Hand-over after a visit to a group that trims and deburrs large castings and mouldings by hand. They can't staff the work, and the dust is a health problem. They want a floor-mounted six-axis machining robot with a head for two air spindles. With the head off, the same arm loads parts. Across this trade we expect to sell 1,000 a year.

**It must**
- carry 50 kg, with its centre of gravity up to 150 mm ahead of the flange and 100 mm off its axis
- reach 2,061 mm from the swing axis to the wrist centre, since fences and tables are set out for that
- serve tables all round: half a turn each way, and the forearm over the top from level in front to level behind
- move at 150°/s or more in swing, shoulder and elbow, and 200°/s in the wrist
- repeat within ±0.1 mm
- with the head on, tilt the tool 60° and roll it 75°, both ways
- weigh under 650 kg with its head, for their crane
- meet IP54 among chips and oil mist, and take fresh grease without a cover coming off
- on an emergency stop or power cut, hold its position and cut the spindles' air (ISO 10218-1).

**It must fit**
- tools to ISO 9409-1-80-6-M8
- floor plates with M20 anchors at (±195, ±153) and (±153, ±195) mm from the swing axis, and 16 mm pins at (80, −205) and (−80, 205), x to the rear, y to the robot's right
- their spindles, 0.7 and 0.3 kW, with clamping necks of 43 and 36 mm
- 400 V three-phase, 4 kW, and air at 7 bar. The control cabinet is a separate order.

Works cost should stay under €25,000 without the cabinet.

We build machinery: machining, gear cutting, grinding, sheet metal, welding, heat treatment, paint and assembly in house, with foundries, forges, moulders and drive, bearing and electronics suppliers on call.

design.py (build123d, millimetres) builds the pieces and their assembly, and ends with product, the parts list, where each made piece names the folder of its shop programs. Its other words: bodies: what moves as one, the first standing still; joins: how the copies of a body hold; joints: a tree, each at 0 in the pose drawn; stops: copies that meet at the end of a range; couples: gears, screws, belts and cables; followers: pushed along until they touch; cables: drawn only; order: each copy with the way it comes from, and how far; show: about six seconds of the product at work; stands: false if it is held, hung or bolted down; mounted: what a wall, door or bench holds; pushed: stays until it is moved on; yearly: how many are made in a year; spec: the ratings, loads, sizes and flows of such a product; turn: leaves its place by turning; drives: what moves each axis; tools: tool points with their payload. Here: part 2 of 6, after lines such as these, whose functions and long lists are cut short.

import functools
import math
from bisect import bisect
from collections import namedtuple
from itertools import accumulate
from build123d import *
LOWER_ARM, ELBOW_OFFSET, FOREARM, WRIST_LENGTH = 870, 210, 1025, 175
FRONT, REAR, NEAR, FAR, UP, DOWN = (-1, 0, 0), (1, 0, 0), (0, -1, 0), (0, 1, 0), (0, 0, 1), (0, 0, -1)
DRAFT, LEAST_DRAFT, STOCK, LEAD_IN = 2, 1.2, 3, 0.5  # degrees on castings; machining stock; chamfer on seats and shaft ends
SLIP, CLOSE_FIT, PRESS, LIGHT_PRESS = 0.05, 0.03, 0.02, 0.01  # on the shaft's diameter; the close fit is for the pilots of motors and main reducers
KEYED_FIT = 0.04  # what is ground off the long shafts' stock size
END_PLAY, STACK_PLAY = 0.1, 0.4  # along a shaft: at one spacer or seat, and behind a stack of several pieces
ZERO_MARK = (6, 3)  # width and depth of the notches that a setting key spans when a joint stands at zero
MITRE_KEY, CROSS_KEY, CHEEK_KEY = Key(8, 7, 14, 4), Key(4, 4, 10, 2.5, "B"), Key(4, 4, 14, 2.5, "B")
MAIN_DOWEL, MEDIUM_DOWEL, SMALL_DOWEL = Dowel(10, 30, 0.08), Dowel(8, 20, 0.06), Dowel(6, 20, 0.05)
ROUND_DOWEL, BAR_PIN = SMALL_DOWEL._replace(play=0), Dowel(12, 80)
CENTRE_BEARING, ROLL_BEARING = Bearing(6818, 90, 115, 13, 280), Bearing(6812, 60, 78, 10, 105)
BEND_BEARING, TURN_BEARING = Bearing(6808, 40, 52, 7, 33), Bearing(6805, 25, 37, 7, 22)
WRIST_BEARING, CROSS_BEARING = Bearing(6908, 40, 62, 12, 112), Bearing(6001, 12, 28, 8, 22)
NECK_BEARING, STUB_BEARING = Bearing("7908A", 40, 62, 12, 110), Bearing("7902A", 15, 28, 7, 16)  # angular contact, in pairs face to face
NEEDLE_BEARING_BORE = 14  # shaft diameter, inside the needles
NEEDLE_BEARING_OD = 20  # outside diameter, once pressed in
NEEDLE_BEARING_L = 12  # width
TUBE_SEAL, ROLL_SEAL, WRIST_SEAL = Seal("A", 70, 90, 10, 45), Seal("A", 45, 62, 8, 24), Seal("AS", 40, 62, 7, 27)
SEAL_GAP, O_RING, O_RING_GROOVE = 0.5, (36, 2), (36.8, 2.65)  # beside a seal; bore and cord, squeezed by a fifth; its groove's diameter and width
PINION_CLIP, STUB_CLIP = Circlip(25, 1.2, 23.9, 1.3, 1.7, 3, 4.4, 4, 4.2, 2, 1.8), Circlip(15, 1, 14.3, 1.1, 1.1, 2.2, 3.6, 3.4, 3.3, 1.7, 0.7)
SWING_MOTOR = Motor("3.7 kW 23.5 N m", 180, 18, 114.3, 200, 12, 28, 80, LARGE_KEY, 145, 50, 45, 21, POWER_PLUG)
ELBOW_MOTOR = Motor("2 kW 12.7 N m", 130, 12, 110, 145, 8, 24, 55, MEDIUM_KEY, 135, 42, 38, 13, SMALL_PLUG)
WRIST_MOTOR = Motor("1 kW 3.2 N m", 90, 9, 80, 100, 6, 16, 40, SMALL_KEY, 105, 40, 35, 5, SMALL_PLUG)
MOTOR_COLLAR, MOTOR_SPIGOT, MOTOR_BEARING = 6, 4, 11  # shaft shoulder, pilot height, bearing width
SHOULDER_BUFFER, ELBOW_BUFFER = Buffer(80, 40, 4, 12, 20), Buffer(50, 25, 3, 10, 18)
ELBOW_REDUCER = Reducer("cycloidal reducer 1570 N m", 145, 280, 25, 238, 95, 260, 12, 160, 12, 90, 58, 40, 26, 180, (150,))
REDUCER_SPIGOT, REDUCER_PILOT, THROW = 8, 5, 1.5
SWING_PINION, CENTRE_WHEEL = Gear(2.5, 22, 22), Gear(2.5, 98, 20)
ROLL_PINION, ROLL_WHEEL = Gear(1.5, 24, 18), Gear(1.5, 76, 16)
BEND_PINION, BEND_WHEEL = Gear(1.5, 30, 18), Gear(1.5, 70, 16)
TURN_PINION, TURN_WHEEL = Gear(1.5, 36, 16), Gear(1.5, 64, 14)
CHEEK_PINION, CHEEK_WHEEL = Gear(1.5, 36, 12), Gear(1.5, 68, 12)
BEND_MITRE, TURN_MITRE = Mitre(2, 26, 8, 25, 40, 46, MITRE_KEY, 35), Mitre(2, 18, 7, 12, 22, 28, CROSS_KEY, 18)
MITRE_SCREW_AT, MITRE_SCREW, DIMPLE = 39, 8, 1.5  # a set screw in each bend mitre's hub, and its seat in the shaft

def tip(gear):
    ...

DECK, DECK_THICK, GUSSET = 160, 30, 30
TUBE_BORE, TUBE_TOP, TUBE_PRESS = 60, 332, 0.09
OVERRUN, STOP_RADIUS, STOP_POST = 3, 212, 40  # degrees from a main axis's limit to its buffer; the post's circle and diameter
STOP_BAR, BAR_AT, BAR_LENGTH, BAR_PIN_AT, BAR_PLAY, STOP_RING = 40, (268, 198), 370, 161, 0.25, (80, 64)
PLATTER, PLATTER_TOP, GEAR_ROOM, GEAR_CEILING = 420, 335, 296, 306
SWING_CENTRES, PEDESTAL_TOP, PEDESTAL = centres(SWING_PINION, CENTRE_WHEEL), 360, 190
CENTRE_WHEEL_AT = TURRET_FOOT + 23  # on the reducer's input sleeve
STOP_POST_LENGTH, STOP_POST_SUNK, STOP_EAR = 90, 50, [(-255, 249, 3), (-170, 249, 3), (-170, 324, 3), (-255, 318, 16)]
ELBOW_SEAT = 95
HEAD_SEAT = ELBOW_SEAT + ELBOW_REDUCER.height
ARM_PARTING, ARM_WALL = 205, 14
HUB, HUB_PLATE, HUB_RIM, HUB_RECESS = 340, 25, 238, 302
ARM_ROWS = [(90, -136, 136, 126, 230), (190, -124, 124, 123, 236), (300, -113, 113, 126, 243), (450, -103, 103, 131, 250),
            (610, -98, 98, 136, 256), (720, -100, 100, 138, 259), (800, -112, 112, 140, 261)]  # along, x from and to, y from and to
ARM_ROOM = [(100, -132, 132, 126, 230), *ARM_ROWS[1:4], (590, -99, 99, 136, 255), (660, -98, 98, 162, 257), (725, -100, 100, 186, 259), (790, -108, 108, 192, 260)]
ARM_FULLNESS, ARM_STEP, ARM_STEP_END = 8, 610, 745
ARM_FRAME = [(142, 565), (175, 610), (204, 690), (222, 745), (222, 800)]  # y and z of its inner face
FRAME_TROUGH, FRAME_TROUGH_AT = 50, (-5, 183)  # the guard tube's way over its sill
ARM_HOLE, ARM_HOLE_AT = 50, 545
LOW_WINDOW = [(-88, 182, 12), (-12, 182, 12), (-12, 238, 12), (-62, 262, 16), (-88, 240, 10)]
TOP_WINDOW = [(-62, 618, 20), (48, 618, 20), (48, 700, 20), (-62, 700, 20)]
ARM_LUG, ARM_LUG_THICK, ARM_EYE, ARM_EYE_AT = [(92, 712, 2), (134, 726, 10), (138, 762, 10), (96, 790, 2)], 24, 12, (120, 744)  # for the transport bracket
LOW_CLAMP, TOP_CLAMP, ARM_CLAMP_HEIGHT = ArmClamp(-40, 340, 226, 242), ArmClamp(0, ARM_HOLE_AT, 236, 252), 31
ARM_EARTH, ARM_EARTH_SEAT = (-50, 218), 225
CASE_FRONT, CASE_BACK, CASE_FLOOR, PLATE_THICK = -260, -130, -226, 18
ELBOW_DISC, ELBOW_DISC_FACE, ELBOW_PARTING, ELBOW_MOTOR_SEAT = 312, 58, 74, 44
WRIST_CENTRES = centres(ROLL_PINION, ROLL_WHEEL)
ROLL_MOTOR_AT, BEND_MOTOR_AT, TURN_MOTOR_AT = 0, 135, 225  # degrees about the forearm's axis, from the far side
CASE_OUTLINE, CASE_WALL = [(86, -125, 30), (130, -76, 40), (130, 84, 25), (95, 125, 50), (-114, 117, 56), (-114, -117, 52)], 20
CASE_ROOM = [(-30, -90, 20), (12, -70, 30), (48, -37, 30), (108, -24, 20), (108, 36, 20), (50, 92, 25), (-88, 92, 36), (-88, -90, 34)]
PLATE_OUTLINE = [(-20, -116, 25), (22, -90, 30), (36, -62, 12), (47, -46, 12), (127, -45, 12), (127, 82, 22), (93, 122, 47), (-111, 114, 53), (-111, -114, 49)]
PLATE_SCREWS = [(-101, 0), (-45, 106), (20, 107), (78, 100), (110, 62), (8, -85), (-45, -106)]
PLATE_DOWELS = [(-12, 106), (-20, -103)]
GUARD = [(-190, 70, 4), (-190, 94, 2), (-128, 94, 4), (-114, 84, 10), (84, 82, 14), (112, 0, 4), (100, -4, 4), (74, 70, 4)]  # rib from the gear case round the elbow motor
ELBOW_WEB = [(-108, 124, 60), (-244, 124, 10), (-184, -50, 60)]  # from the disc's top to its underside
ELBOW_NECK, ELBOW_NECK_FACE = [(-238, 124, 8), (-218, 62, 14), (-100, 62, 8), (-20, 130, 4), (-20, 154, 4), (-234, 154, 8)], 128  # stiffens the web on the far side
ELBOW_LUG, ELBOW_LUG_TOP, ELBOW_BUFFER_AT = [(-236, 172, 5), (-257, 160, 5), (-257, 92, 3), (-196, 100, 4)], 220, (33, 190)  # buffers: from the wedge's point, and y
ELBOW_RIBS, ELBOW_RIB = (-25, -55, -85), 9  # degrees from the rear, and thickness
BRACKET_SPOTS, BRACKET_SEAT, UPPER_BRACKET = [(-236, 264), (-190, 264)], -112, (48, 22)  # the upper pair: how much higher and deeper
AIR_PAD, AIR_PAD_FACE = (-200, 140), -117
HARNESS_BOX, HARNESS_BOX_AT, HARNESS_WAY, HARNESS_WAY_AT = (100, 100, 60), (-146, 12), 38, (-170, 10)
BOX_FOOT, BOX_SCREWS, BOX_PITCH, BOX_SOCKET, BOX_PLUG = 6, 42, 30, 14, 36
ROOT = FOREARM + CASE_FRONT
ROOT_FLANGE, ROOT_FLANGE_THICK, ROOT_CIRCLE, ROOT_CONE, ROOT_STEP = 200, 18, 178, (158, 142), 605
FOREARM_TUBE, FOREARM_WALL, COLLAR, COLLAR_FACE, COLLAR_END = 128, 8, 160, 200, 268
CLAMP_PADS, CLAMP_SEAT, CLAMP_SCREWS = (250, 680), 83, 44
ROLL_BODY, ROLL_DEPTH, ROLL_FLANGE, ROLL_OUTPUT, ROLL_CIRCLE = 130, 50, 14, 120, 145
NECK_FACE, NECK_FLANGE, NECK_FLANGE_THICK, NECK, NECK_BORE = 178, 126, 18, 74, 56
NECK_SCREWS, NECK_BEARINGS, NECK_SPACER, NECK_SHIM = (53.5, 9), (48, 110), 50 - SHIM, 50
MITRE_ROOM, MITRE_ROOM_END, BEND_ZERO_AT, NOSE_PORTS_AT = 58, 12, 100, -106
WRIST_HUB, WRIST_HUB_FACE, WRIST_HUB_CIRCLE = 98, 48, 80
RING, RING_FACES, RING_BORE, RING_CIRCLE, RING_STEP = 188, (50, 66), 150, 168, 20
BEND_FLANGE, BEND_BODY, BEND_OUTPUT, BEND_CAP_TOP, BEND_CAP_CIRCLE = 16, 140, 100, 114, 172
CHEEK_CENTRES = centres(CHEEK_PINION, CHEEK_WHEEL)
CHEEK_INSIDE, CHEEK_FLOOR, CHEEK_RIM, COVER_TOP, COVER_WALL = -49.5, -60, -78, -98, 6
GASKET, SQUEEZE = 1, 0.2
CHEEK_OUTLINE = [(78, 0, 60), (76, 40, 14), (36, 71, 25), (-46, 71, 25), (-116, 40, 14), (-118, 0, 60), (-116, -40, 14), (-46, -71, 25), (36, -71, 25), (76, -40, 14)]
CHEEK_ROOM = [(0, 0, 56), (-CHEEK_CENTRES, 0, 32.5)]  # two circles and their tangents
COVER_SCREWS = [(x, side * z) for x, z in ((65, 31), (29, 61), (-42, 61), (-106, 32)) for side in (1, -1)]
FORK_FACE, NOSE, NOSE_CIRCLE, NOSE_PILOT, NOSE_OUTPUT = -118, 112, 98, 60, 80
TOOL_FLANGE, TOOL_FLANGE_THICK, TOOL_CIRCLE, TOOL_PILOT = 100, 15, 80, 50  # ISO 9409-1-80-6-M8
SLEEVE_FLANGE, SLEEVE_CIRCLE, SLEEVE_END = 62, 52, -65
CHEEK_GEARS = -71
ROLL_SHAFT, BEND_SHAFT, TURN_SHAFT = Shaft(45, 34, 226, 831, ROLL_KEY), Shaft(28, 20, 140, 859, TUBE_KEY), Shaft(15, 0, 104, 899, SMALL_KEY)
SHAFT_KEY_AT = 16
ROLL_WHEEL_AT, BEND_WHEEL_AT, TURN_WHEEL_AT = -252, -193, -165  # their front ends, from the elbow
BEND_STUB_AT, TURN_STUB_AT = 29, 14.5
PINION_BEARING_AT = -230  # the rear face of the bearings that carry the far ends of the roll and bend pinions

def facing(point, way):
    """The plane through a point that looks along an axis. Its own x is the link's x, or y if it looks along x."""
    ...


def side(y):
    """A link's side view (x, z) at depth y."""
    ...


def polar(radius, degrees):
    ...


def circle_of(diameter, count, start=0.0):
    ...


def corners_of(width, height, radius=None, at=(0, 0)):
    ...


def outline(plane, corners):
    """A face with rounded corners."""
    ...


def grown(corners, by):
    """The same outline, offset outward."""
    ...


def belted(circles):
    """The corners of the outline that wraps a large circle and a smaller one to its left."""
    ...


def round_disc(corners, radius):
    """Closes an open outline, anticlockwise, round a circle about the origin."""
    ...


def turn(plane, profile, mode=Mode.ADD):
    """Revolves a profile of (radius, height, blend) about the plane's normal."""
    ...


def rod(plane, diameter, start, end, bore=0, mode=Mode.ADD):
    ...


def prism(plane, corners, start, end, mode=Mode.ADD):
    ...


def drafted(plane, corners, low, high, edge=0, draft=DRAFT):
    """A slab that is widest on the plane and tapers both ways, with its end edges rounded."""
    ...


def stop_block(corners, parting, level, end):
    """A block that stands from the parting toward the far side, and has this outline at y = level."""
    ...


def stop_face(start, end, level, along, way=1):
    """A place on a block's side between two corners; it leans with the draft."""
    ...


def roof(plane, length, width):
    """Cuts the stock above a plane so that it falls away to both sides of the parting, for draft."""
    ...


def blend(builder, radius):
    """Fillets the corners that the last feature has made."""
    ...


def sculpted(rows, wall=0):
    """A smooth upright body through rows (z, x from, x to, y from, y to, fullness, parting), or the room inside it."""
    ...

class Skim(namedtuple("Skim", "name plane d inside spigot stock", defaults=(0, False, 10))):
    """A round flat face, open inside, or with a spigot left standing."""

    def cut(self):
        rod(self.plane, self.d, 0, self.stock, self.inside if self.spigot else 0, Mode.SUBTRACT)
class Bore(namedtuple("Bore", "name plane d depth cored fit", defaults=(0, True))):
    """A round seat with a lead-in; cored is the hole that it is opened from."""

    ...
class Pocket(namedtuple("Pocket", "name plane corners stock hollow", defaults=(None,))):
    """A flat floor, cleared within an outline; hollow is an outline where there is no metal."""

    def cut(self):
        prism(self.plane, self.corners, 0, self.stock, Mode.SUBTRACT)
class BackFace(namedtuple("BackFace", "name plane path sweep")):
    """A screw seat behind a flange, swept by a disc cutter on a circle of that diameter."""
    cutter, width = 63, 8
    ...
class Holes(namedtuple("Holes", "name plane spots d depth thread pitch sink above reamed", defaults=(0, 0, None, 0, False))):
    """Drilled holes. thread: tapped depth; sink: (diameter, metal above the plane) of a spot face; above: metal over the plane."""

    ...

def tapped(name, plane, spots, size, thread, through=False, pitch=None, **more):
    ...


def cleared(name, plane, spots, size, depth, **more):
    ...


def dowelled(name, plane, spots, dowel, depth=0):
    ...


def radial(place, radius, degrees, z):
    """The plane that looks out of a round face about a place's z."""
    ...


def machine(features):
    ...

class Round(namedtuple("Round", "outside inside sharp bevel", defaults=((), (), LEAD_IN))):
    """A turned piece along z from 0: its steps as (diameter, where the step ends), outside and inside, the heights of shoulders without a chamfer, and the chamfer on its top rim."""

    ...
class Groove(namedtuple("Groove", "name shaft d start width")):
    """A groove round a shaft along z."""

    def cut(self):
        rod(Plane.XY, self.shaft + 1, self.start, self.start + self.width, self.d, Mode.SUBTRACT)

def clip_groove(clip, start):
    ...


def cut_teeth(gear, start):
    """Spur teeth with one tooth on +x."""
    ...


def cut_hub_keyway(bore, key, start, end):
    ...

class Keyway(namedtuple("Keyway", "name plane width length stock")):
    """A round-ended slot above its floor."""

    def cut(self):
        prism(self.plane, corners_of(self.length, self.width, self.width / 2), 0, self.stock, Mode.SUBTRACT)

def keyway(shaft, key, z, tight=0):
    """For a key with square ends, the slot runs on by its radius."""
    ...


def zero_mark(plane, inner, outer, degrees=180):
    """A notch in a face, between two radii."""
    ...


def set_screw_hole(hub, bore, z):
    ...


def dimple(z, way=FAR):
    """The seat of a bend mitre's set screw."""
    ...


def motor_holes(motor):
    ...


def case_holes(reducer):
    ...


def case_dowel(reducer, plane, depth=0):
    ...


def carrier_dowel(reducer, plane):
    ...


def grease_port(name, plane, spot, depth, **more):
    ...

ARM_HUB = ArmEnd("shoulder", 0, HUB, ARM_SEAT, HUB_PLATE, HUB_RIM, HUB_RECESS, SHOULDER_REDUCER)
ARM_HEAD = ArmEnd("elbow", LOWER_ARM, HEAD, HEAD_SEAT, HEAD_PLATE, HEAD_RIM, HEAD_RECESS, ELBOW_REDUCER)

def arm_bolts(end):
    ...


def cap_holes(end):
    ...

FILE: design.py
def arm_dowel(end):
    return carrier_dowel(end.reducer, facing((0, end.seat, end.z), NEAR))


def arm_end_cuts(end):
    seat, floor = facing((0, end.seat, end.z), NEAR), arm_bolts(end).plane
    return [
        Skim(f"{end.name} carrier seat", seat, end.reducer.body + 8, stock=5),
        Bore(f"{end.name} carrier pilot", seat, end.reducer.pilot, REDUCER_PILOT + 1),
        Skim(f"{end.name} cap seat", cap_holes(end).plane, end.d + 2, end.recess - 6, stock=6),
        Skim(f"{end.name} screw seat", floor, end.reducer.out_circle + 26, stock=4),
        zero_mark(seat, end.reducer.body / 2 - 14, end.d / 2 + 4),
        arm_bolts(end), cap_holes(end), arm_dowel(end),
    ]


LOWER_ARM_CUTS = {end.name: arm_end_cuts(end) for end in (ARM_HUB, ARM_HEAD)}
ARM_CLAMP_SEATS = [facing((clamp.x, clamp.inside, clamp.z), NEAR) for clamp in (LOW_CLAMP, TOP_CLAMP)]
ARM_CLAMP_FACES = [Bore("clamp screw seat", facing((clamp.x, clamp.outside + 4, clamp.z), FAR), 22, 4, fit=False) for clamp in (LOW_CLAMP, TOP_CLAMP)]
ARM_CLAMP_HOLES = [cleared("clamp screw", facing((clamp.x, clamp.outside, clamp.z), FAR), [(0, 0)], 8, clamp.outside - clamp.inside) for clamp in (LOW_CLAMP, TOP_CLAMP)]
ARM_EYE_HOLE = Holes("lug's eye", facing((ARM_EYE_AT[0], ARM_PARTING + ARM_LUG_THICK / 2, ARM_EYE_AT[1]), FAR), [(0, 0)], ARM_EYE, ARM_LUG_THICK)
ARM_EARTH_FACE = Bore("earth seat", facing((ARM_EARTH[0], ARM_EARTH_SEAT - 4, ARM_EARTH[1]), NEAR), 44, 4, fit=False)
ARM_EARTH_HOLE = tapped("earth screw", ARM_EARTH_FACE.plane.offset(-ARM_EARTH_FACE.depth), [(0, 0)], 6, 13, True)


@functools.cache
def lower_arm_casting():
    lean = math.tan(math.radians(DRAFT))
    with BuildPart() as arm:
        add(sculpted([(*row, ARM_FULLNESS, ARM_PARTING) for row in ARM_ROWS]))
        # the near face steps back to clear the elbow reducer
        step = [(120, ARM_STEP - 42), (HEAD_SEAT + 3, ARM_STEP_END, 30), (HEAD_SEAT + 4, LOWER_ARM), (120, LOWER_ARM)]
        prism(facing((0, 0, 0), REAR), step, -HUB, HUB, Mode.SUBTRACT)
        for end in (ARM_HUB, ARM_HEAD):
            axis, r, boss = facing((0, 0, end.z), FAR), end.d / 2, end.reducer.body / 2
            turn(axis, [(0, end.seat - STOCK), (boss, end.seat - STOCK), (boss + 2, end.seat + 1), (r - lean * (ARM_PARTING - end.seat), end.seat + 2, 8),
                        (r, ARM_PARTING), (r - lean * (end.rim - ARM_PARTING), end.rim + STOCK), (0, end.rim + STOCK)])
            blend(arm, 8)
        add(drafted(side(ARM_PARTING), ARM_LUG, -ARM_LUG_THICK / 2, ARM_LUG_THICK / 2))
    return arm.part


@functools.cache
def recess_core(end):
    """The room for the carrier screws' heads."""
    floor, r = end.seat + end.plate + STOCK, end.recess / 2
    with BuildPart() as core:
        turn(facing((0, 0, end.z), FAR), [(0, floor), (r - 4, floor, 10), (r, end.rim + STOCK), (r - 10, end.rim + STOCK), (r - 13, end.rim + 35), (0, end.rim + 35)])
    return core.part


def window_core(window):
    return drafted(side(ARM_PARTING + 3), window, 0, ARM_PARTING - 92, draft=LEAST_DRAFT)


@functools.cache
def lower_arm_core():
    with BuildPart() as frame:
        prism(facing((0, 0, 0), REAR), [*ARM_FRAME, (ARM_FRAME[0][0], ARM_FRAME[-1][1])], -HUB, HUB)
        rod(facing((*FRAME_TROUGH_AT, 0), UP), FRAME_TROUGH, ARM_HOLE_AT, ARM_FRAME[2][1], mode=Mode.SUBTRACT)
    with BuildPart() as core:
        add(sculpted([(*row, ARM_FULLNESS, ARM_PARTING) for row in ARM_ROOM], ARM_WALL))
        add(frame.part, mode=Mode.SUBTRACT)
        for end in (ARM_HUB, ARM_HEAD):
            rod(facing((0, 0, end.z), FAR), end.d - 16, 0, end.rim + 20, mode=Mode.SUBTRACT)
        for boss in ARM_CLAMP_SEATS:
            turn(boss, [(0, 0), (11, 0), (17, -10), (0, -10)], Mode.SUBTRACT)
        for window in (LOW_WINDOW, TOP_WINDOW, corners_of(ARM_HOLE + 3, ARM_HOLE + 3, ARM_HOLE / 2 + 1.49, (0, ARM_HOLE_AT))):
            add(window_core(window))
    return core.part


def make_lower_arm():
    with BuildPart() as arm:
        add(lower_arm_casting())
        add([lower_arm_core(), recess_core(ARM_HUB), recess_core(ARM_HEAD)], mode=Mode.SUBTRACT)
        for cuts in (*LOWER_ARM_CUTS.values(), ARM_CLAMP_FACES, ARM_CLAMP_HOLES, [ARM_EYE_HOLE, ARM_EARTH_FACE, ARM_EARTH_HOLE]):
            machine(cuts)
    return arm.part


# ================================================================ elbow housing and motor plate
def across_case(x, way=REAR):
    return facing((x, 0, ELBOW_OFFSET), way)


CASE_FACE, CASE_RIM, ELBOW_FACE = across_case(CASE_FRONT, FRONT), across_case(CASE_BACK), facing((0, ELBOW_SEAT, 0), FAR)
ELBOW_MOTOR_FACE, AIR_SEAT = side(ELBOW_MOTOR_SEAT), facing((AIR_PAD[0], AIR_PAD_FACE, AIR_PAD[1]), NEAR)
BOX_SEAT = facing((HARNESS_BOX_AT[0], ELBOW_DISC_FACE + 2, HARNESS_BOX_AT[1]), NEAR)
ROOT_SPOTS = circle_of(ROOT_CIRCLE, 8, 22.5)
WRIST_MOTOR_SPOTS = [polar(WRIST_CENTRES, angle) for angle in (ROLL_MOTOR_AT, BEND_MOTOR_AT, TURN_MOTOR_AT)]
PINION_SEATS = [facing((CASE_FRONT, y, ELBOW_OFFSET + z), FRONT) for y, z in WRIST_MOTOR_SPOTS[:2]]
ELBOW_MOTOR_HOLES = tapped("elbow motor screws", ELBOW_MOTOR_FACE, motor_holes(ELBOW_MOTOR), 8, 17)
AIR_HOLES = tapped("air set screws", AIR_SEAT, [(-14, 4), (14, 4)], 5, 12)
BRACKET_HOLES = tapped("bracket screws", side(BRACKET_SEAT), BRACKET_SPOTS, 6, 10, sink=(16, 3))
UPPER_BRACKET_HOLES = tapped("upper bracket screws", facing((0, BRACKET_SEAT + UPPER_BRACKET[1], UPPER_BRACKET[0]), NEAR), BRACKET_SPOTS, 6, 10, sink=(12, 16))
BOX_HOLES = tapped("harness box screws", BOX_SEAT, [(-BOX_SCREWS, BOX_SCREWS), (BOX_SCREWS, -BOX_SCREWS)], 5, 12)
ELBOW_FILL = grease_port("elbow grease inlet", ELBOW_MOTOR_FACE, (76, -10), 32)
LUG_HOLES = [tapped("buffer stud", stop_face(ELBOW_LUG[-1], corner, *ELBOW_BUFFER_AT[::-1], way), [(0, 0)], ELBOW_BUFFER.stud, ELBOW_BUFFER.reach + 3) for corner, way in ((ELBOW_LUG[0], 1), (ELBOW_LUG[-2], -1))]
ELBOW_CASE_HOLES = tapped("elbow reducer screws", ELBOW_FACE, case_holes(ELBOW_REDUCER), 12, 24)
ROOT_HOLES = tapped("forearm screws", CASE_FACE, ROOT_SPOTS, 10, 21)
ELBOW_DOWEL, ROOT_DOWEL = case_dowel(ELBOW_REDUCER, ELBOW_FACE), dowelled("forearm dowel", CASE_FACE, [(0, ROOT_CIRCLE / 2)], MEDIUM_DOWEL)
WAY_MOUTH = facing((HARNESS_WAY_AT[0], ELBOW_SEAT - 1, HARNESS_WAY_AT[1]), FAR)
ELBOW_CUTS = [
    Skim("elbow reducer seat", ELBOW_FACE, 286, 190, stock=5),
    Bore("elbow reducer pilot", ELBOW_FACE, ELBOW_REDUCER.body, REDUCER_SPIGOT + 1, 196),
    ELBOW_CASE_HOLES, ELBOW_DOWEL,
    Pocket("elbow motor seat", ELBOW_MOTOR_FACE, [(-88, 66.5, 10), (-88, -88, 50), (88, -88, 50), (88, 20, 20), (70, 66.5, 10)], 4, corners_of(90, 90, 45)),
    Bore("elbow motor pilot", ELBOW_MOTOR_FACE, ELBOW_MOTOR.pilot, ELBOW_PARTING - ELBOW_MOTOR_SEAT + 1, 96),
    ELBOW_MOTOR_HOLES, ELBOW_FILL,
    Pocket("air set seat", AIR_SEAT, corners_of(90, 60, 10), 4), AIR_HOLES, BRACKET_HOLES, UPPER_BRACKET_HOLES,
    Pocket("harness box seat", BOX_SEAT, corners_of(HARNESS_BOX[0] + 4, HARNESS_BOX[1] + 4, 10), 3), BOX_HOLES,
    Holes("harness way", side(BOX_SEAT.origin.Y), [HARNESS_WAY_AT], HARNESS_WAY, ELBOW_SEAT - ELBOW_DISC_FACE),
    Pocket("forearm seat", CASE_FACE, corners_of(310, 300, 60, (8, 0)), 7, corners_of(60, 60, 30)),
    Bore("forearm pilot and bearing seat", CASE_FACE, ROLL_BEARING.outside, CASE_FLOOR - CASE_FRONT, 70),
    *(Bore("pinion bearing seat", plane, TURN_BEARING.outside, CASE_FLOOR - CASE_FRONT) for plane in PINION_SEATS),
    ROOT_HOLES, ROOT_DOWEL,
    Pocket("motor plate seat", CASE_RIM, [(-16, -126, 22), (34, -96, 22), (48, -48, 6), (160, -46, 22), (160, 150, 40), (-140, 150, 40), (-140, -140, 30)], 7, CASE_ROOM),
    tapped("motor plate screws", CASE_RIM, PLATE_SCREWS, 8, 16),
    dowelled("motor plate dowels", CASE_RIM, PLATE_DOWELS, SMALL_DOWEL),
    *LUG_HOLES,
]


@functools.cache
def elbow_housing_casting():
    axis, parting, r = facing((0, 0, 0), FAR), side(ELBOW_PARTING), ELBOW_DISC / 2
    front, back = CASE_FRONT - 6, CASE_BACK + 6
    with BuildPart() as gear_case:
        prism(across_case(0), CASE_OUTLINE, CASE_FRONT + 14, back)
        extrude(-outline(across_case(CASE_FRONT + 14), CASE_OUTLINE), 20, taper=28)
        ends = [(front, 0, 20), (back, 0, 20), (back, 400, 20), (front, 400, 20)]
        add(drafted(parting, ends, -80, 220, draft=1.1), mode=Mode.INTERSECT)
    with BuildPart() as rib:
        add(drafted(side(ELBOW_DISC_FACE + 2), corners_of(r - 88, ELBOW_RIB, 4, ((r + 60) / 2, 0)), 0, 14))
        prism(Plane.XY, [(70, ELBOW_MOTOR_SEAT + 2), (r, ELBOW_DISC_FACE - 3), (r, ELBOW_PARTING), (70, ELBOW_PARTING)], -ELBOW_RIB, ELBOW_RIB, Mode.INTERSECT)
    with BuildPart() as neck:
        add(drafted(parting, ELBOW_NECK, ELBOW_PARTING - ELBOW_NECK_FACE, ELBOW_PARTING - ELBOW_DISC_FACE - 1, 3, LEAST_DRAFT))
        turn(axis, [(0, ELBOW_PARTING), (145, ELBOW_PARTING), (148, ELBOW_NECK_FACE), (0, ELBOW_NECK_FACE)], Mode.SUBTRACT)
    with BuildPart() as housing:
        # the reducer's disc runs on as a web to the gear case
        add(drafted(parting, round_disc(ELBOW_WEB, r), ELBOW_PARTING - ELBOW_SEAT + 1, ELBOW_PARTING - ELBOW_DISC_FACE, 5))
        add(gear_case.part)
        blend(housing, 8)
        loft([outline(side(ELBOW_DISC_FACE + 4), [(-228, 118, 4), (-204, 22, 4), (-200, 118, 1)]), outline(side(-70), [(-222, 118, 3), (-210, 96, 2), (-204, 118, 1)])], ruled=True)
        blend(housing, 5)
        # motor boss with its guard and ribs, reducer seat, pad of the air set, thick neck, stop lug
        turn(axis, [(0, ELBOW_MOTOR_SEAT - STOCK), (84, ELBOW_MOTOR_SEAT - STOCK, 2), (88, ELBOW_DISC_FACE, 3), (94, ELBOW_DISC_FACE), (94, ELBOW_SEAT - 1), (143, ELBOW_SEAT - 1),
                    (141, ELBOW_SEAT + STOCK), (0, ELBOW_SEAT + STOCK)])
        add(drafted(side(ELBOW_DISC_FACE + 2), GUARD, 0, 62, draft=LEAST_DRAFT))
        blend(housing, 2)
        add([Rot(0, -angle, 0) * rib.part for angle in ELBOW_RIBS])
        blend(housing, 2)
        add(drafted(side(-60), corners_of(74, 44, 8, AIR_PAD), 0, -AIR_PAD_FACE - 60 + STOCK))
        blend(housing, 2)
        add([neck.part, stop_block(ELBOW_LUG, ELBOW_PARTING, ELBOW_BUFFER_AT[1], ELBOW_LUG_TOP)])
        turn(axis, [(0, 30), (50, 30), (48.5, ELBOW_PARTING), (98, ELBOW_PARTING, 4), (100, ELBOW_SEAT + 10), (0, ELBOW_SEAT + 10)], Mode.SUBTRACT)
    return housing.part


@functools.cache
def elbow_housing_core():
    with BuildPart() as core:
        prism(across_case(0), grown(CASE_OUTLINE, -CASE_WALL), CASE_FLOOR, CASE_BACK - 26)
        fillet(core.faces().filter_by(Axis.X).edges(), 4)
        prism(across_case(0), CASE_ROOM, CASE_BACK - 31, CASE_BACK + 14)
        turn(across_case(0), [(0, CASE_FRONT - 50), (35.5, CASE_FRONT - 50), (35.5, CASE_FLOOR - 5), (41.5, CASE_FLOOR + 1), (0, CASE_FLOOR + 1)])  # its cone stays as the bearing's lead-in
        for plane in PINION_SEATS:  # and so do these, for the pinions' bearings
            turn(plane.offset(CASE_FRONT - CASE_FLOOR), [(0, -1), (TURN_BEARING.outside / 2 + 3, -1), (TURN_BEARING.outside / 2 - 2, 4), (0, 4)])
    return core.part


def make_elbow_housing():
    with BuildPart() as housing:
        add(elbow_housing_casting())
        add(elbow_housing_core(), mode=Mode.SUBTRACT)
        machine(ELBOW_CUTS)
    return housing.part


PLATE_BACK, PLATE_INSIDE = Plane.XY.offset(PLATE_THICK), facing((0, 0, 0), DOWN)
PLATE_BOLTS = cleared("case screws", PLATE_BACK, PLATE_SCREWS, 8, PLATE_THICK)
WRIST_MOTOR_HOLES = tapped("motor screws", PLATE_BACK, [(x + u, y + v) for x, y in WRIST_MOTOR_SPOTS for u, v in motor_holes(WRIST_MOTOR)], 6, PLATE_THICK, True)
CASE_FILL = tapped("grease inlet", PLATE_BACK, [(8, -52)], 8, PLATE_THICK, True, 1)
CASE_VENT = tapped("grease vent", PLATE_BACK, [(22, 72)], 8, PLATE_THICK, True, 1)
PLATE_CUTS = [
    Bore("bearing seat", PLATE_INSIDE, TURN_BEARING.outside, TURN_BEARING.width + STACK_PLAY),
    Bore("bearing relief", PLATE_INSIDE, TURN_BEARING.outside - 4, TURN_BEARING.width + STACK_PLAY + 1, fit=False),
    dowelled("dowels", PLATE_INSIDE, [(x, -y) for x, y in PLATE_DOWELS], SMALL_DOWEL, PLATE_THICK),
    *(Bore("motor pilot", facing((x, y, PLATE_THICK), UP), WRIST_MOTOR.pilot, PLATE_THICK) for x, y in WRIST_MOTOR_SPOTS),
    PLATE_BOLTS, WRIST_MOTOR_HOLES, CASE_FILL, CASE_VENT,
]


def make_motor_plate():
    with BuildPart() as plate:
        prism(Plane.XY, PLATE_OUTLINE, 0, PLATE_THICK)
        machine(PLATE_CUTS)
    return plate.part


# ================================================================ forearm
COLLAR_SEAT, ROOT_SEAT = facing((COLLAR_FACE, 0, 0), FRONT), facing((ROOT, 0, 0), REAR)
ROOT_SPIGOT = ROLL_WHEEL_AT - CASE_FRONT  # it also holds the roll wheel's bearing
ROLL_SPOTS = circle_of(ROLL_CIRCLE, 12, 15)
CLAMP_HOLES = tapped("hose clamp screws", facing((0, 0, CLAMP_SEAT), UP), [(x, y) for x in CLAMP_PADS for y in (-CLAMP_SCREWS / 2, CLAMP_SCREWS / 2)], 5, 9)
ROLL_SEAL_SEAT = Bore("seal seat", ROOT_SEAT.offset(ROOT_SPIGOT - 1), ROLL_SEAL.outside, ROLL_SEAL.width + SEAL_GAP, ROLL_SEAL.outside - 5)
COLLAR_DOWEL = dowelled("roll reducer dowel", COLLAR_SEAT, [(0, ROLL_CIRCLE / 2)], SMALL_DOWEL)

FOREARM_CUTS = [
    Skim("roll reducer seat", COLLAR_SEAT, 200, 110, stock=9),
    Bore("roll reducer pilot", COLLAR_SEAT, ROLL_BODY, ROLL_DEPTH + 2, ROLL_BODY - 7),
    tapped("roll reducer screws", COLLAR_SEAT, ROLL_SPOTS, 6, 14), COLLAR_DOWEL,
    Skim("spigot top", ROOT_SEAT.offset(ROOT_SPIGOT), 110, 50, stock=6),
    Skim("root face", ROOT_SEAT, 240, ROLL_BEARING.outside - SLIP, True, ROOT_SPIGOT + 1),
    Bore("bearing relief", ROOT_SEAT.offset(ROOT_SPIGOT), ROLL_BEARING.outside - 7, 1, ROLL_SEAL_SEAT.cored, False), ROLL_SEAL_SEAT,
    BackFace("screw seat", facing((ROOT - ROOT_FLANGE_THICK, 0, 0), FRONT), ROOT_CONE[0] + 2 + BackFace.cutter, 360),
    cleared("root screws", ROOT_SEAT, ROOT_SPOTS, 10, ROOT_FLANGE_THICK),
    dowelled("root dowel", ROOT_SEAT, [(0, -ROOT_CIRCLE / 2)], MEDIUM_DOWEL, ROOT_FLANGE_THICK),
    *(Pocket("hose clamp seat", facing((x, 0, CLAMP_SEAT), UP), corners_of(50, 84, 10), STOCK) for x in CLAMP_PADS),
    CLAMP_HOLES,
]


@functools.cache
def forearm_casting():
    tube, flange, back = FOREARM_TUBE / 2, ROOT_FLANGE / 2, ROOT - ROOT_FLANGE_THICK
    with BuildPart() as forearm:
        turn(facing((0, 0, 0), REAR), [
            (0, COLLAR_FACE - 8), (COLLAR / 2, COLLAR_FACE - 2), (COLLAR / 2, COLLAR_END, 6), (tube + 4, COLLAR_END + 14, 8), (tube + 4, COLLAR_END + 30, 3), (tube, COLLAR_END + 35, 3),
            (tube, ROOT_STEP - 6, 5), (ROOT_CONE[1] / 2, ROOT_STEP + 2, 5), (ROOT_CONE[0] / 2, back - 5), (flange, back - 2), (flange, ROOT + 2),
            (44, ROOT + 7), (42, ROOT + ROOT_SPIGOT + 2), (0, ROOT + ROOT_SPIGOT + 5)])
        add([drafted(Plane.XY.offset(tube - 4), corners_of(28, CLAMP_SCREWS + 16, 6, (x, 0)), 0, CLAMP_SEAT + STOCK - tube + 5) for x in CLAMP_PADS])
        blend(forearm, 4)
        for x in CLAMP_PADS:
            roof(facing((x, 0, CLAMP_SEAT + STOCK), UP), 40, 80)
    return forearm.part


@functools.cache
def forearm_core():
    bore, seat, way = FOREARM_TUBE / 2 - FOREARM_WALL, ROLL_BODY / 2 - STOCK, ROLL_SEAL_SEAT.cored / 2
    with BuildPart() as core:
        turn(facing((0, 0, 0), REAR), [(0, COLLAR_FACE - 60), (seat, COLLAR_FACE - 60), (seat, COLLAR_END - 8, 5), (bore, COLLAR_END + 10, 10), (bore, ROOT_STEP, 50),
                                       (bore + 8, ROOT - 30, 10), (way, ROOT - 16, 8), (way, ROOT + 70), (0, ROOT + 70)])
    return core.part


def make_forearm():
    with BuildPart() as forearm:
        add(forearm_casting())
        add(forearm_core(), mode=Mode.SUBTRACT)
        machine(FOREARM_CUTS)
    return forearm.part


# ================================================================ wrist base, fork and covers
NECK_SEAT, HUB_FAR, HUB_NEAR = facing((NECK_FACE, 0, 0), REAR), facing((0, WRIST_HUB_FACE, 0), FAR), side(-WRIST_HUB_FACE)
NECK_SPOTS = [(a * x, b * y) for x, y in (NECK_SCREWS, NECK_SCREWS[::-1]) for a in (1, -1) for b in (1, -1)]
HUB_SPOTS = circle_of(WRIST_HUB_CIRCLE, 12, 15)
NECK_SCREW_SEAT = NECK_FACE - NECK_FLANGE_THICK
NECK_DOWEL = dowelled("carrier dowel", NECK_SEAT, [polar(50, 45)], SMALL_DOWEL)
HUB_DOWEL = dowelled("bend carrier dowel", HUB_FAR, [(WRIST_HUB_CIRCLE / 2, 0)], SMALL_DOWEL)
# Each mitre room and each wrist reducer has a grease inlet and an outlet, shut by flush plugs
HUB_PORTS = [grease_port("grease port", facing(Vector(way) * WRIST_HUB / 2, way), (0, 0), (WRIST_HUB - MITRE_ROOM) / 2 + 3) for way in (UP, DOWN)]
NOSE_PORTS = [grease_port("grease port", facing(Vector(NOSE_PORTS_AT, 0, 0) + Vector(way) * (NOSE / 2 + 2), way), (0, 0), 39) for way in (UP, DOWN)]
WRIST_BASE_CUTS = [
    Skim("carrier seat", NECK_SEAT, 150, 50, stock=8),
    Bore("bearing seat", NECK_SEAT, NECK_BEARING.outside, NECK_FACE - NECK_BEARINGS[0], NECK_BORE + 3),
    Bore("neck's mitre room", facing((NECK_BEARINGS[0], 0, 0), REAR), MITRE_ROOM, NECK_BEARINGS[0] - MITRE_ROOM_END, MITRE_ROOM - 4, False),
    cleared("carrier screws", NECK_SEAT, NECK_SPOTS, 8, NECK_FLANGE_THICK + 2),
    Skim("bend carrier seat", HUB_FAR, 110, 50, stock=4),
    Bore("bend carrier pilot", HUB_FAR, WRIST_BEARING.outside, 6, MITRE_ROOM - 4),
    Bore("hub's mitre room", HUB_FAR, MITRE_ROOM, WRIST_HUB_FACE - MITRE_ROOM_END, MITRE_ROOM - 4, False),
    tapped("bend carrier screws", HUB_FAR, HUB_SPOTS, 6, 14),
    Skim("near face", HUB_NEAR, 110, 50, stock=4),
    Bore("seat of the support bearing and its seal", HUB_NEAR, WRIST_BEARING.outside - PRESS - LIGHT_PRESS, WRIST_SEAL.width + SEAL_GAP + WRIST_BEARING.width, MITRE_ROOM - 4),
    *(Pocket("screw pocket", facing(Vector(NECK_SCREW_SEAT - 26, 0, 0) + Vector(way) * 40, way), corners_of(52, 44, 4.5), 23) for way in (NEAR, FAR, UP, DOWN)),
    NECK_DOWEL, HUB_DOWEL, *HUB_PORTS,
    Keyway("roll zero mark", facing((NECK_FACE - 8, 0, NECK_FLANGE / 2 - ZERO_MARK[1]), UP), ZERO_MARK[0], 28, ZERO_MARK[1]),
    Keyway("bend zero mark", facing((BEND_ZERO_AT, NECK / 2 - 2, 0), FAR), ZERO_MARK[0], 12, ZERO_MARK[1]),
]


@functools.cache
def wrist_base_casting():
    r, face = WRIST_HUB / 2, WRIST_HUB_FACE + STOCK
    with BuildPart() as base:
        turn(facing((0, 0, 0), FAR), [(0, -face), (r - 1.8, -face), (r, 0, 60), (r - 1.8, face), (0, face)])
        turn(facing((0, 0, 0), REAR), [(0, 0), (NECK / 2, 0), (NECK / 2, 112, 30), (NECK_FLANGE / 2, NECK_SCREW_SEAT + 2, 6), (NECK_FLANGE / 2, NECK_FACE + 2), (0, NECK_FACE + 9)])
        blend(base, 8)
    return base.part


@functools.cache
def wrist_base_core():
    r, seat, end = MITRE_ROOM / 2 - 2, NECK_BORE / 2 + 1.5, WRIST_HUB_FACE + STOCK
    with BuildPart() as core:
        turn(facing((0, 0, 0), FAR), [(0, -end - 25), (r - 2, -end - 25), (r + 0.2, -end), (r + 0.2, end), (r - 2, end + 25), (0, end + 25)])
        turn(facing((0, 0, 0), REAR), [(0, 0), (r, 0), (r, NECK_BEARINGS[0]), (seat, NECK_BEARINGS[0] + 3), (seat, NECK_FACE + 45), (0, NECK_FACE + 45)])
    return core.part


def make_wrist_base():
    with BuildPart() as base:
        add(wrist_base_casting())
        add(wrist_base_core(), mode=Mode.SUBTRACT)
        machine(WRIST_BASE_CUTS)
    return base.part


RING_SEAT, RING_BACK, NOSE_SEAT = facing((0, RING_FACES[1], 0), FAR), side(RING_FACES[0]), facing((FORK_FACE, 0, 0), FRONT)
RING_SPOTS = [polar(RING_CIRCLE / 2, angle) for angle in range(-100, 101, RING_STEP) if abs(angle) > RING_STEP]
BRIDGE_SPOTS = [polar(RING_CIRCLE / 2, 180 + k * RING_STEP) for k in range(-2, 3)]  # over the bridge the screws go in from the reducer's side
NOSE_SPOTS, SLEEVE_SPOTS = circle_of(NOSE_CIRCLE, 8, 22.5), circle_of(SLEEVE_CIRCLE, 4, 45)
CROSS_AXES = (0, -CHEEK_CENTRES)
WRIST_VENT = tapped("grease vent", facing((-5, (CHEEK_FLOOR + CHEEK_RIM) / 2, -71), DOWN), [(0, 0)], 8, 16, True, 1)
RING_DOWEL = dowelled("bend reducer dowel", RING_SEAT, [(RING_CIRCLE / 2, 0)], SMALL_DOWEL, RING_FACES[1] - RING_FACES[0])
NOSE_DOWEL = dowelled("nose dowel", NOSE_SEAT, [(NOSE_CIRCLE / 2, 0)], SMALL_DOWEL)
FORK_CUTS = [
    Pocket("cover seat", side(CHEEK_RIM), corners_of(250, 190, 30, (-20, 0)), 8),
    Pocket("gear room", side(CHEEK_FLOOR), belted(CHEEK_ROOM), CHEEK_FLOOR - CHEEK_RIM),
    Bore("rear sleeve seat", side(CHEEK_FLOOR), WRIST_BEARING.bore, 12),
    Bore("front sleeve seat", facing((-CHEEK_CENTRES, CHEEK_FLOOR, 0), NEAR), WRIST_BEARING.bore, 55),
    tapped("rear sleeve screws", side(CHEEK_FLOOR), SLEEVE_SPOTS, 4, 11, True),
    tapped("front sleeve screws", facing((-CHEEK_CENTRES, CHEEK_FLOOR, 0), NEAR), SLEEVE_SPOTS, 4, 13),
    tapped("cover screws", side(CHEEK_RIM), COVER_SCREWS, 5, 11),
    Skim("bend reducer seat", RING_SEAT, 270, 130, stock=8),
    Bore("bend reducer pilot", RING_SEAT, RING_BORE, RING_FACES[1] - RING_FACES[0], RING_BORE - 8),
    BackFace("screw seat", RING_BACK, 129, 220),
    cleared("bend reducer screws", RING_SEAT, RING_SPOTS, 6, RING_FACES[1] - RING_FACES[0]),
    tapped("bridge screws", RING_SEAT, BRIDGE_SPOTS, 6, 12),
    Pocket("nose seat", NOSE_SEAT, corners_of(210, 160, 30, (-8, 0)), 9),
    Bore("nose pilot", NOSE_SEAT, NOSE_PILOT, 5),
    Bore("mitre room", NOSE_SEAT, 42, 35, fit=False),
    tapped("nose screws", NOSE_SEAT, NOSE_SPOTS, 6, 13),
    WRIST_VENT, *NOSE_PORTS, RING_DOWEL, NOSE_DOWEL,
    Holes("zero pin hole", RING_SEAT, [(BEND_ZERO_AT, 0)], ZERO_MARK[0], RING_FACES[1] - RING_FACES[0], reamed=True),
]


def crowned(x, y, corner=4):
    """The room between two x and two y, which narrows up and down from the parting."""
    return drafted(Plane.XY, corners_of(x[1] - x[0], y[1] - y[0], corner, (sum(x) / 2, sum(y) / 2)), -110, 110, draft=LEAST_DRAFT)


@functools.cache
def wrist_fork_casting():
    front, outer = FORK_FACE - 5, RING_FACES[1] + 5
    with BuildPart() as cheek:
        prism(side(0), CHEEK_OUTLINE, 40, 90)
        add(crowned((-200, 200), (CHEEK_RIM - 5, CHEEK_INSIDE)), mode=Mode.INTERSECT)
    with BuildPart() as ring:
        rod(side(0), RING, -80, -40)
        prism(side(0), [(70, -50), (110, 0, 9), (70, 50)], -80, -RING_FACES[0] - 3)
        add(crowned((-200, 200), (RING_FACES[0] - 4, outer)), mode=Mode.INTERSECT)
    with BuildPart() as bridge:
        nose = 25 / math.sin(math.radians(46))
        prism(side(0), [(nose - CHEEK_CENTRES, 0, 25), (-90, 48, 14), (-130, 48), (-130, -48), (-90, -48, 14)], -80, 70)
        add(crowned((front + 1, 0), (-60, outer - 1), 16), mode=Mode.INTERSECT)
    with BuildPart() as boss:
        rod(facing((0, 0, 0), REAR), NOSE + 4, -130, -90)
        add(crowned((front, -96), (-70, outer)), mode=Mode.INTERSECT)
    with BuildPart() as fork:
        add([cheek.part, bridge.part, boss.part, ring.part])
    return fork.part


@functools.cache
def wrist_fork_core():
    with BuildPart() as core:
        rod(side(0), RING_BORE - 7, -RING_FACES[1] - 45, -RING_FACES[0] + 7)
    return core.part


def make_wrist_fork():
    with BuildPart() as fork:
        add(wrist_fork_casting())
        add(wrist_fork_core(), mode=Mode.SUBTRACT)
        machine(FORK_CUTS)
    return fork.part


COVER_HEIGHT, COVER_LIP = CHEEK_RIM - GASKET - COVER_TOP, 8
COVER_BOLTS = cleared("screw holes", Plane.XY.offset(COVER_LIP), COVER_SCREWS, 5, COVER_LIP, sink=(11, 12))
WRIST_FILL = grease_port("grease inlet", Plane.XY.offset(COVER_HEIGHT - 1.5), (-45, 12), COVER_WALL, sink=(16, 2))
COVER_CUTS = [Pocket("joint face", facing((0, 0, 0), DOWN), corners_of(250, 190, 30, (-20, 0)), 4), COVER_BOLTS, WRIST_FILL]


@functools.cache
def wrist_cover_casting():
    with BuildPart() as cover:
        extrude(outline(Plane.XY.offset(-STOCK), CHEEK_OUTLINE), COVER_LIP + 1 + STOCK, taper=DRAFT)
        extrude(cover.faces().sort_by(Axis.Z)[-1], COVER_HEIGHT - COVER_LIP - 1, taper=38)
        fillet(cover.faces().sort_by(Axis.Z)[-1].edges(), 4)
    return cover.part


@functools.cache
def wrist_cover_core():
    with BuildPart() as core:
        add(drafted(Plane.XY.offset(-STOCK), belted([(x, y, r - 1) for x, y, r in CHEEK_ROOM]), 0, COVER_HEIGHT - COVER_WALL + STOCK, 5, 3))
        add(drafted(Plane.XY.offset(-STOCK), belted([(x, y, r - 8) for x, y, r in CHEEK_ROOM]), -20, 0, draft=5))
    return core.part


def make_wrist_cover():
    with BuildPart() as cover:
        add(wrist_cover_casting())
        add(wrist_cover_core(), mode=Mode.SUBTRACT)
        machine(COVER_CUTS)
    return cover.part


BEND_CAP_HEIGHT, BEND_CAP_LIP = BEND_CAP_TOP - RING_FACES[1] - BEND_FLANGE, 6
BEND_CAP_BOLTS = cleared("screw holes", Plane.XY.offset(BEND_CAP_LIP), circle_of(BEND_CAP_CIRCLE, 6, 30), 5, BEND_CAP_LIP, sink=(11, 8))
BEND_CAP_CUTS = [Skim("joint face", facing((0, 0, 0), DOWN), RING + 40, BEND_BODY - 10, stock=4), BEND_CAP_BOLTS]


@functools.cache
def bend_cap_casting():
    r, top = BEND_BODY / 2 + 3, BEND_CAP_HEIGHT
    with BuildPart() as cap:
        turn(Plane.XY, [(0, -STOCK), (RING / 2 - 0.5, -STOCK), (RING / 2 - 1, BEND_CAP_LIP + 2, 1.5), (r + 6, BEND_CAP_LIP + 2, 3), (r + 5, top - 2, 10), (0, top)])
    return cap.part


@functools.cache
def bend_cap_core():
    r, top = BEND_BODY / 2 + 3, BEND_CAP_HEIGHT
    with BuildPart() as core:
        turn(Plane.XY, [(0, -30), (r - 14, -30), (r - 10, -STOCK), (r + 1, -STOCK), (r, top - 7, 5), (0, top - 5)])
    return core.part


def make_bend_cap():
    with BuildPart() as cap:
        add(bend_cap_casting())
        add(bend_cap_core(), mode=Mode.SUBTRACT)
        machine(BEND_CAP_CUTS)
    return cap.part


# ================================================================ gears
# Each: its blank, its teeth and where they start, its bore and key, its set screw's place, and its circlip's groove.
Wheel = namedtuple("Wheel", "blank gear teeth_at bore key set_screw groove", defaults=(None,))
TURN_JOURNAL = TURN_BEARING.bore + LIGHT_PRESS


def pinion(gear, motor, shank, teeth_end):
    """A motor pinion whose teeth end so far from the motor's face."""
    length = teeth_end - MOTOR_COLLAR
    blank = Round([(shank, length - gear.width), (tip(gear), length)], [(motor.shaft, length)])
    return Wheel(blank, gear, length - gear.width, motor.shaft, motor.key, set_screw_hole(shank, motor.shaft, 8))


def long_pinion(gear, teeth_end):
    """A wrist motor's pinion that carries a bearing between a shoulder and a circlip; the outer ring floats in the gear case's front wall."""
    short, shank = pinion(gear, WRIST_MOTOR, 30, teeth_end), CASE_BACK + PLATE_THICK - PINION_BEARING_AT - MOTOR_COLLAR
    groove = clip_groove(PINION_CLIP, shank + TURN_BEARING.width)
    length = groove.start + groove.width + PINION_CLIP.edge
    outside = [*short.blank.outside, (short.blank.outside[0][0], shank), (TURN_JOURNAL, length)]
    return short._replace(blank=Round(outside, [(short.bore, WRIST_MOTOR.reach), (short.bore + 1, length)]), groove=groove)


def shaft_wheel(gear, shaft, journal, hub, hub_end, nested):
    """A wheel on a long shaft: its journal in front, and the next shaft's bearing sunk in its back."""
    end = hub_end + gear.width
    inside = [(shaft.outside, end - nested.width - 1), (nested.outside - 4, end - nested.width), (nested.outside, end)]
    blank = Round([(journal.bore + LIGHT_PRESS, journal.width), (hub, hub_end), (tip(gear), end)], inside)
    return Wheel(blank, gear, hub_end, shaft.outside, shaft.key, set_screw_hole(hub, shaft.outside, journal.width + 6))


def cheek_gear(gear):
    hub = SLEEVE_END - CHEEK_GEARS
    return Wheel(Round([(20, hub), (tip(gear), hub + gear.width)], [(CROSS_BEARING.bore, hub + gear.width)]), gear, hub, CROSS_BEARING.bore, CHEEK_KEY, None)


WHEELS = {
    "Swing pinion": pinion(SWING_PINION, SWING_MOTOR, 46, PEDESTAL_TOP - CENTRE_WHEEL_AT + 1),
    "Roll pinion": long_pinion(ROLL_PINION, 91),
    "Bend pinion": long_pinion(BEND_PINION, 63),
    "Turn pinion": pinion(TURN_PINION, WRIST_MOTOR, 30, 37),
    "Roll wheel": shaft_wheel(ROLL_WHEEL, ROLL_SHAFT, ROLL_BEARING, 66, 50, BEND_BEARING),
    "Bend wheel": shaft_wheel(BEND_WHEEL, BEND_SHAFT, BEND_BEARING, 46, 19, TURN_BEARING),
    "Turn wheel": Wheel(Round([(TURN_JOURNAL, 7), (30, 17), (tip(TURN_WHEEL), 31), (30, 35), (TURN_JOURNAL, 42)], [(TURN_SHAFT.outside, 42)]),
                        TURN_WHEEL, 17, TURN_SHAFT.outside, TURN_SHAFT.key, set_screw_hole(30, TURN_SHAFT.outside, 12)),
    "Cheek wheel": cheek_gear(CHEEK_WHEEL),
    "Cheek pinion": cheek_gear(CHEEK_PINION),
}


def keyed_gear(wheel):
    with BuildPart() as gear:
        turn(Plane.XY, wheel.blank.profile())
        cut_teeth(wheel.gear, wheel.teeth_at)
        cut_hub_keyway(wheel.bore, wheel.key, 0, wheel.blank.length)
        machine(filter(None, (wheel.set_screw, wheel.groove)))
    return gear.part


def make_swing_pinion():
    return keyed_gear(WHEELS["Swing pinion"])


def make_roll_pinion():
    return keyed_gear(WHEELS["Roll pinion"])


def make_bend_pinion():
    return keyed_gear(WHEELS["Bend pinion"])


def make_turn_pinion():
    return keyed_gear(WHEELS["Turn pinion"])


def make_roll_wheel():
    return keyed_gear(WHEELS["Roll wheel"])


def make_bend_wheel():
    return keyed_gear(WHEELS["Bend wheel"])


def make_turn_wheel():
    return keyed_gear(WHEELS["Turn wheel"])


def make_cheek_wheel():
    return keyed_gear(WHEELS["Cheek wheel"])


def make_cheek_pinion():
    return keyed_gear(WHEELS["Cheek pinion"])


SUN_PILOT, SUN_BORE, SUN_SPOTS = 90, 76, circle_of(112, 6)
CENTRE_SHOULDER = GEAR_CEILING - CENTRE_WHEEL_AT
CENTRE_BLANK = Round([(tip(CENTRE_WHEEL), CENTRE_WHEEL.width), (98, CENTRE_SHOULDER), (CENTRE_BEARING.bore + LIGHT_PRESS, CENTRE_SHOULDER + CENTRE_BEARING.width)],
                     [(SUN_PILOT, 5), (SUN_BORE, CENTRE_SHOULDER + CENTRE_BEARING.width)])
CENTRE_BOLTS = cleared("sleeve screws", Plane.XY.offset(CENTRE_WHEEL.width), SUN_SPOTS, 6, CENTRE_WHEEL.width)


def make_centre_wheel():
    with BuildPart() as wheel:
        turn(Plane.XY, CENTRE_BLANK.profile())
        cut_teeth(CENTRE_WHEEL, 0)
        CENTRE_BOLTS.cut()
    return wheel.part


# ================================================================ shafts and sleeves
def shaft_keyways(shaft):
    return [keyway(shaft.outside, shaft.key, z, PRESS) for z in (SHAFT_KEY_AT, shaft.rear - shaft.front - SHAFT_KEY_AT)]


def shaft_blank(shaft):
    return Round([(shaft.outside - KEYED_FIT, shaft.rear - shaft.front)])


def long_shaft(shaft):
    with BuildPart() as tube:
        turn(Plane.XY, [*shaft_blank(shaft).line(), (shaft.bore / 2, shaft.rear - shaft.front), (shaft.bore / 2, 0)])
        machine(shaft_keyways(shaft))
    return tube.part


def make_roll_shaft():
    return long_shaft(ROLL_SHAFT)


def make_bend_shaft():
    return long_shaft(BEND_SHAFT)


def make_turn_shaft():
    return long_shaft(TURN_SHAFT)


def drive_slot(socket, shaft, start, end):
    """An open slot through a socket's wall, in which a long shaft's key floats."""
    floor = shaft.outside / 2 - 2
    return Keyway("drive slot", Plane((floor, 0, (start + end + 6) / 2), x_dir=UP, z_dir=REAR), shaft.key.width, end + 6 - start, socket / 2 - floor)


def along_stub(steps, start):
    return [(d, x - start) for d, x in steps]


# The turn stub runs in a needle bearing behind its mitre gear, and a pair of angular contact bearings takes the gear's thrust both ways:
# their inner rings sit between a circlip and a shoulder, and three cone-point screws wedge a ring against the outer ones
NECK_JOURNAL, NEEDLES_AT, STUB_PAIR_AT, RING_WIDTH, RING_BEVEL = NECK_BEARING.bore + PRESS, 48, 72, 6, 2
RING_AT, RING_SCREW, RING_SCREW_TIP = STUB_PAIR_AT + 2 * STUB_BEARING.width, (6, 10), 1.5
MITRE_KEY_AT, CROSS_KEY_AT = 8.5, CROSS_KEY.length / 2  # from the shaft's end
BEND_STUB = Round(along_stub([(BEND_MITRE.bore + PRESS, BEND_MITRE.back), (NECK_JOURNAL, NECK_BEARINGS[0] + NECK_BEARING.width), (45, NECK_BEARINGS[1]),
                              (NECK_JOURNAL, NECK_BEARINGS[1] + NECK_BEARING.width), (38, 176)], BEND_STUB_AT),
                  along_stub([(NEEDLE_BEARING_BORE + 0.5, NEEDLES_AT), (NEEDLE_BEARING_OD - PRESS - LIGHT_PRESS, NEEDLES_AT + NEEDLE_BEARING_L + 1), (24, STUB_PAIR_AT),
                              (BEND_SHAFT.outside, 176)], BEND_STUB_AT),
                  [NEEDLES_AT - BEND_STUB_AT, STUB_PAIR_AT - BEND_STUB_AT])
BEND_STUB_CUTS, BEND_STUB_DIMPLE = [keyway(BEND_MITRE.bore, MITRE_KEY, MITRE_KEY_AT), drive_slot(38, BEND_SHAFT, 112, BEND_STUB.length)], dimple(MITRE_SCREW_AT - BEND_STUB_AT)
RING_SCREW_HOLES = [tapped("ring screw", radial(Location(), 45 / 2, angle, RING_AT + RING_WIDTH + 1 - BEND_STUB_AT), [(0, 0)], RING_SCREW[0], 9, True) for angle in (60, 180, 300)]
THRUST_RING = Round([(STUB_BEARING.outside - 0.1, RING_WIDTH)], [(22, RING_WIDTH)], bevel=RING_BEVEL)
STUB_GROOVE = clip_groove(STUB_CLIP, STUB_PAIR_AT - STUB_CLIP.width - TURN_STUB_AT)
TURN_STUB = Round(along_stub([(TURN_MITRE.bore + PRESS, TURN_MITRE.back), (NEEDLE_BEARING_BORE - PRESS, STUB_PAIR_AT - STUB_CLIP.width - STUB_CLIP.edge),
                              (STUB_BEARING.bore + LIGHT_PRESS, RING_AT), (19, 97), (24, 136)], TURN_STUB_AT),
                  along_stub([(0, TURN_SHAFT.front - 3), (TURN_SHAFT.outside, 136)], TURN_STUB_AT))
TURN_STUB_CUTS = [keyway(TURN_MITRE.bore, CROSS_KEY, CROSS_KEY_AT), drive_slot(24, TURN_SHAFT, 92, TURN_STUB.length)]
MITRE_END = tapped("mitre screw", facing((0, 0, 0), DOWN), [(0, 0)], 5, 11)
CROSS_JOURNAL, SLEEVE_LENGTH = CROSS_BEARING.bore + LIGHT_PRESS, -SLEEVE_END - TURN_MITRE.back
CROSS_SHAFT = Round(along_stub([(CROSS_JOURNAL, TURN_MITRE.back + CROSS_BEARING.width), (15, -SLEEVE_END - CROSS_BEARING.width), (CROSS_JOURNAL, -SLEEVE_END),
                                (CROSS_BEARING.bore - LIGHT_PRESS, CHEEK_WHEEL.width - CHEEK_GEARS - 0.5)], TURN_STUB_AT))
CHEEK_KEY_AT = CROSS_SHAFT.length - CHEEK_KEY.length / 2
CROSS_SHAFT_CUTS = [keyway(CROSS_BEARING.bore, CROSS_KEY, CROSS_KEY_AT), keyway(CROSS_BEARING.bore, CHEEK_KEY, CHEEK_KEY_AT)]
CROSS_SHAFT_END = tapped("end screw", Plane.XY.offset(CROSS_SHAFT.length), [(0, 0)], 5, 11)
SLEEVE_SEAT = -CHEEK_FLOOR - TURN_MITRE.back
SLEEVE = Round([(WRIST_BEARING.bore - PRESS, SLEEVE_SEAT), (SLEEVE_FLANGE, SLEEVE_LENGTH)],
               [(CROSS_BEARING.outside, CROSS_BEARING.width), (24, SLEEVE_LENGTH - CROSS_BEARING.width - END_PLAY), (CROSS_BEARING.outside, SLEEVE_LENGTH)])
SLEEVE_BOLTS = cleared("flange screws", Plane.XY.offset(SLEEVE_LENGTH), SLEEVE_SPOTS, 4, SLEEVE_LENGTH - SLEEVE_SEAT)
O_RING_AT = SLEEVE_SEAT - 7  # in the fork's cheek
SLEEVE_GROOVE = Groove("O-ring groove", WRIST_BEARING.bore, O_RING_GROOVE[0], O_RING_AT - O_RING_GROOVE[1] / 2, O_RING_GROOVE[1])
SPACER = Round([(NECK_BEARING.outside - 0.1, NECK_SPACER)], [(NECK_BORE, NECK_SPACER)])
TUBE_AT, SEAL_AT = DECK - DECK_THICK - 6, GEAR_CEILING + CENTRE_BEARING.width + 2
CABLE_TUBE = Round(along_stub([(78, DECK - DECK_THICK), (TUBE_SEAL.bore + TUBE_PRESS, DECK), (TUBE_SEAL.bore - SLIP, TUBE_TOP)], TUBE_AT), [(TUBE_BORE, TUBE_TOP - TUBE_AT)])
POST, BAR = Round([(STOP_POST + 2 * PRESS, STOP_POST_LENGTH)]), Round([(STOP_BAR - KEYED_FIT, BAR_LENGTH)])
BAR_CROSS_HOLE = Holes("pin hole", facing((STOP_BAR / 2, 0, BAR_LENGTH / 2 - BAR_PIN_AT), REAR), [(0, 0)], BAR_PIN.d + BAR_PLAY, STOP_BAR)


def turned_piece(blank, features=()):
    with BuildPart() as piece:
        turn(Plane.XY, blank.profile())
        machine(features)
    return piece.part


def make_bend_stub():
    return turned_piece(BEND_STUB, [*BEND_STUB_CUTS, BEND_STUB_DIMPLE, *RING_SCREW_HOLES])


def make_turn_stub():
    return turned_piece(TURN_STUB, [*TURN_STUB_CUTS, MITRE_END, STUB_GROOVE])


def make_cross_shaft():
    return turned_piece(CROSS_SHAFT, [*CROSS_SHAFT_CUTS, CROSS_SHAFT_END, MITRE_END])


def make_cross_sleeve():
    return turned_piece(SLEEVE, [SLEEVE_BOLTS, SLEEVE_GROOVE])


def make_neck_spacer():
    return turned_piece(SPACER)


def make_thrust_ring():
    return turned_piece(THRUST_RING)


def make_cable_tube():
    return turned_piece(CABLE_TUBE)


def make_stop_post():
    return turned_piece(POST)


def make_stop_bar():
    return turned_piece(BAR, [BAR_CROSS_HOLE])


# ================================================================ tool flange and machining head
FLANGE_PILOT, FLANGE_CIRCLE = 40, 67
FLANGE = Round([(TOOL_FLANGE, TOOL_FLANGE_THICK)], [(FLANGE_PILOT, 4), (30, TOOL_FLANGE_THICK - 6), (TOOL_PILOT, TOOL_FLANGE_THICK)])
FLANGE_FACE, BETWEEN = Plane.XY.offset(TOOL_FLANGE_THICK), (30, 150, 210, 330)
TOOL_SPOTS, TOOL_DOWEL = circle_of(TOOL_CIRCLE, 6), [(0, -TOOL_CIRCLE / 2)]
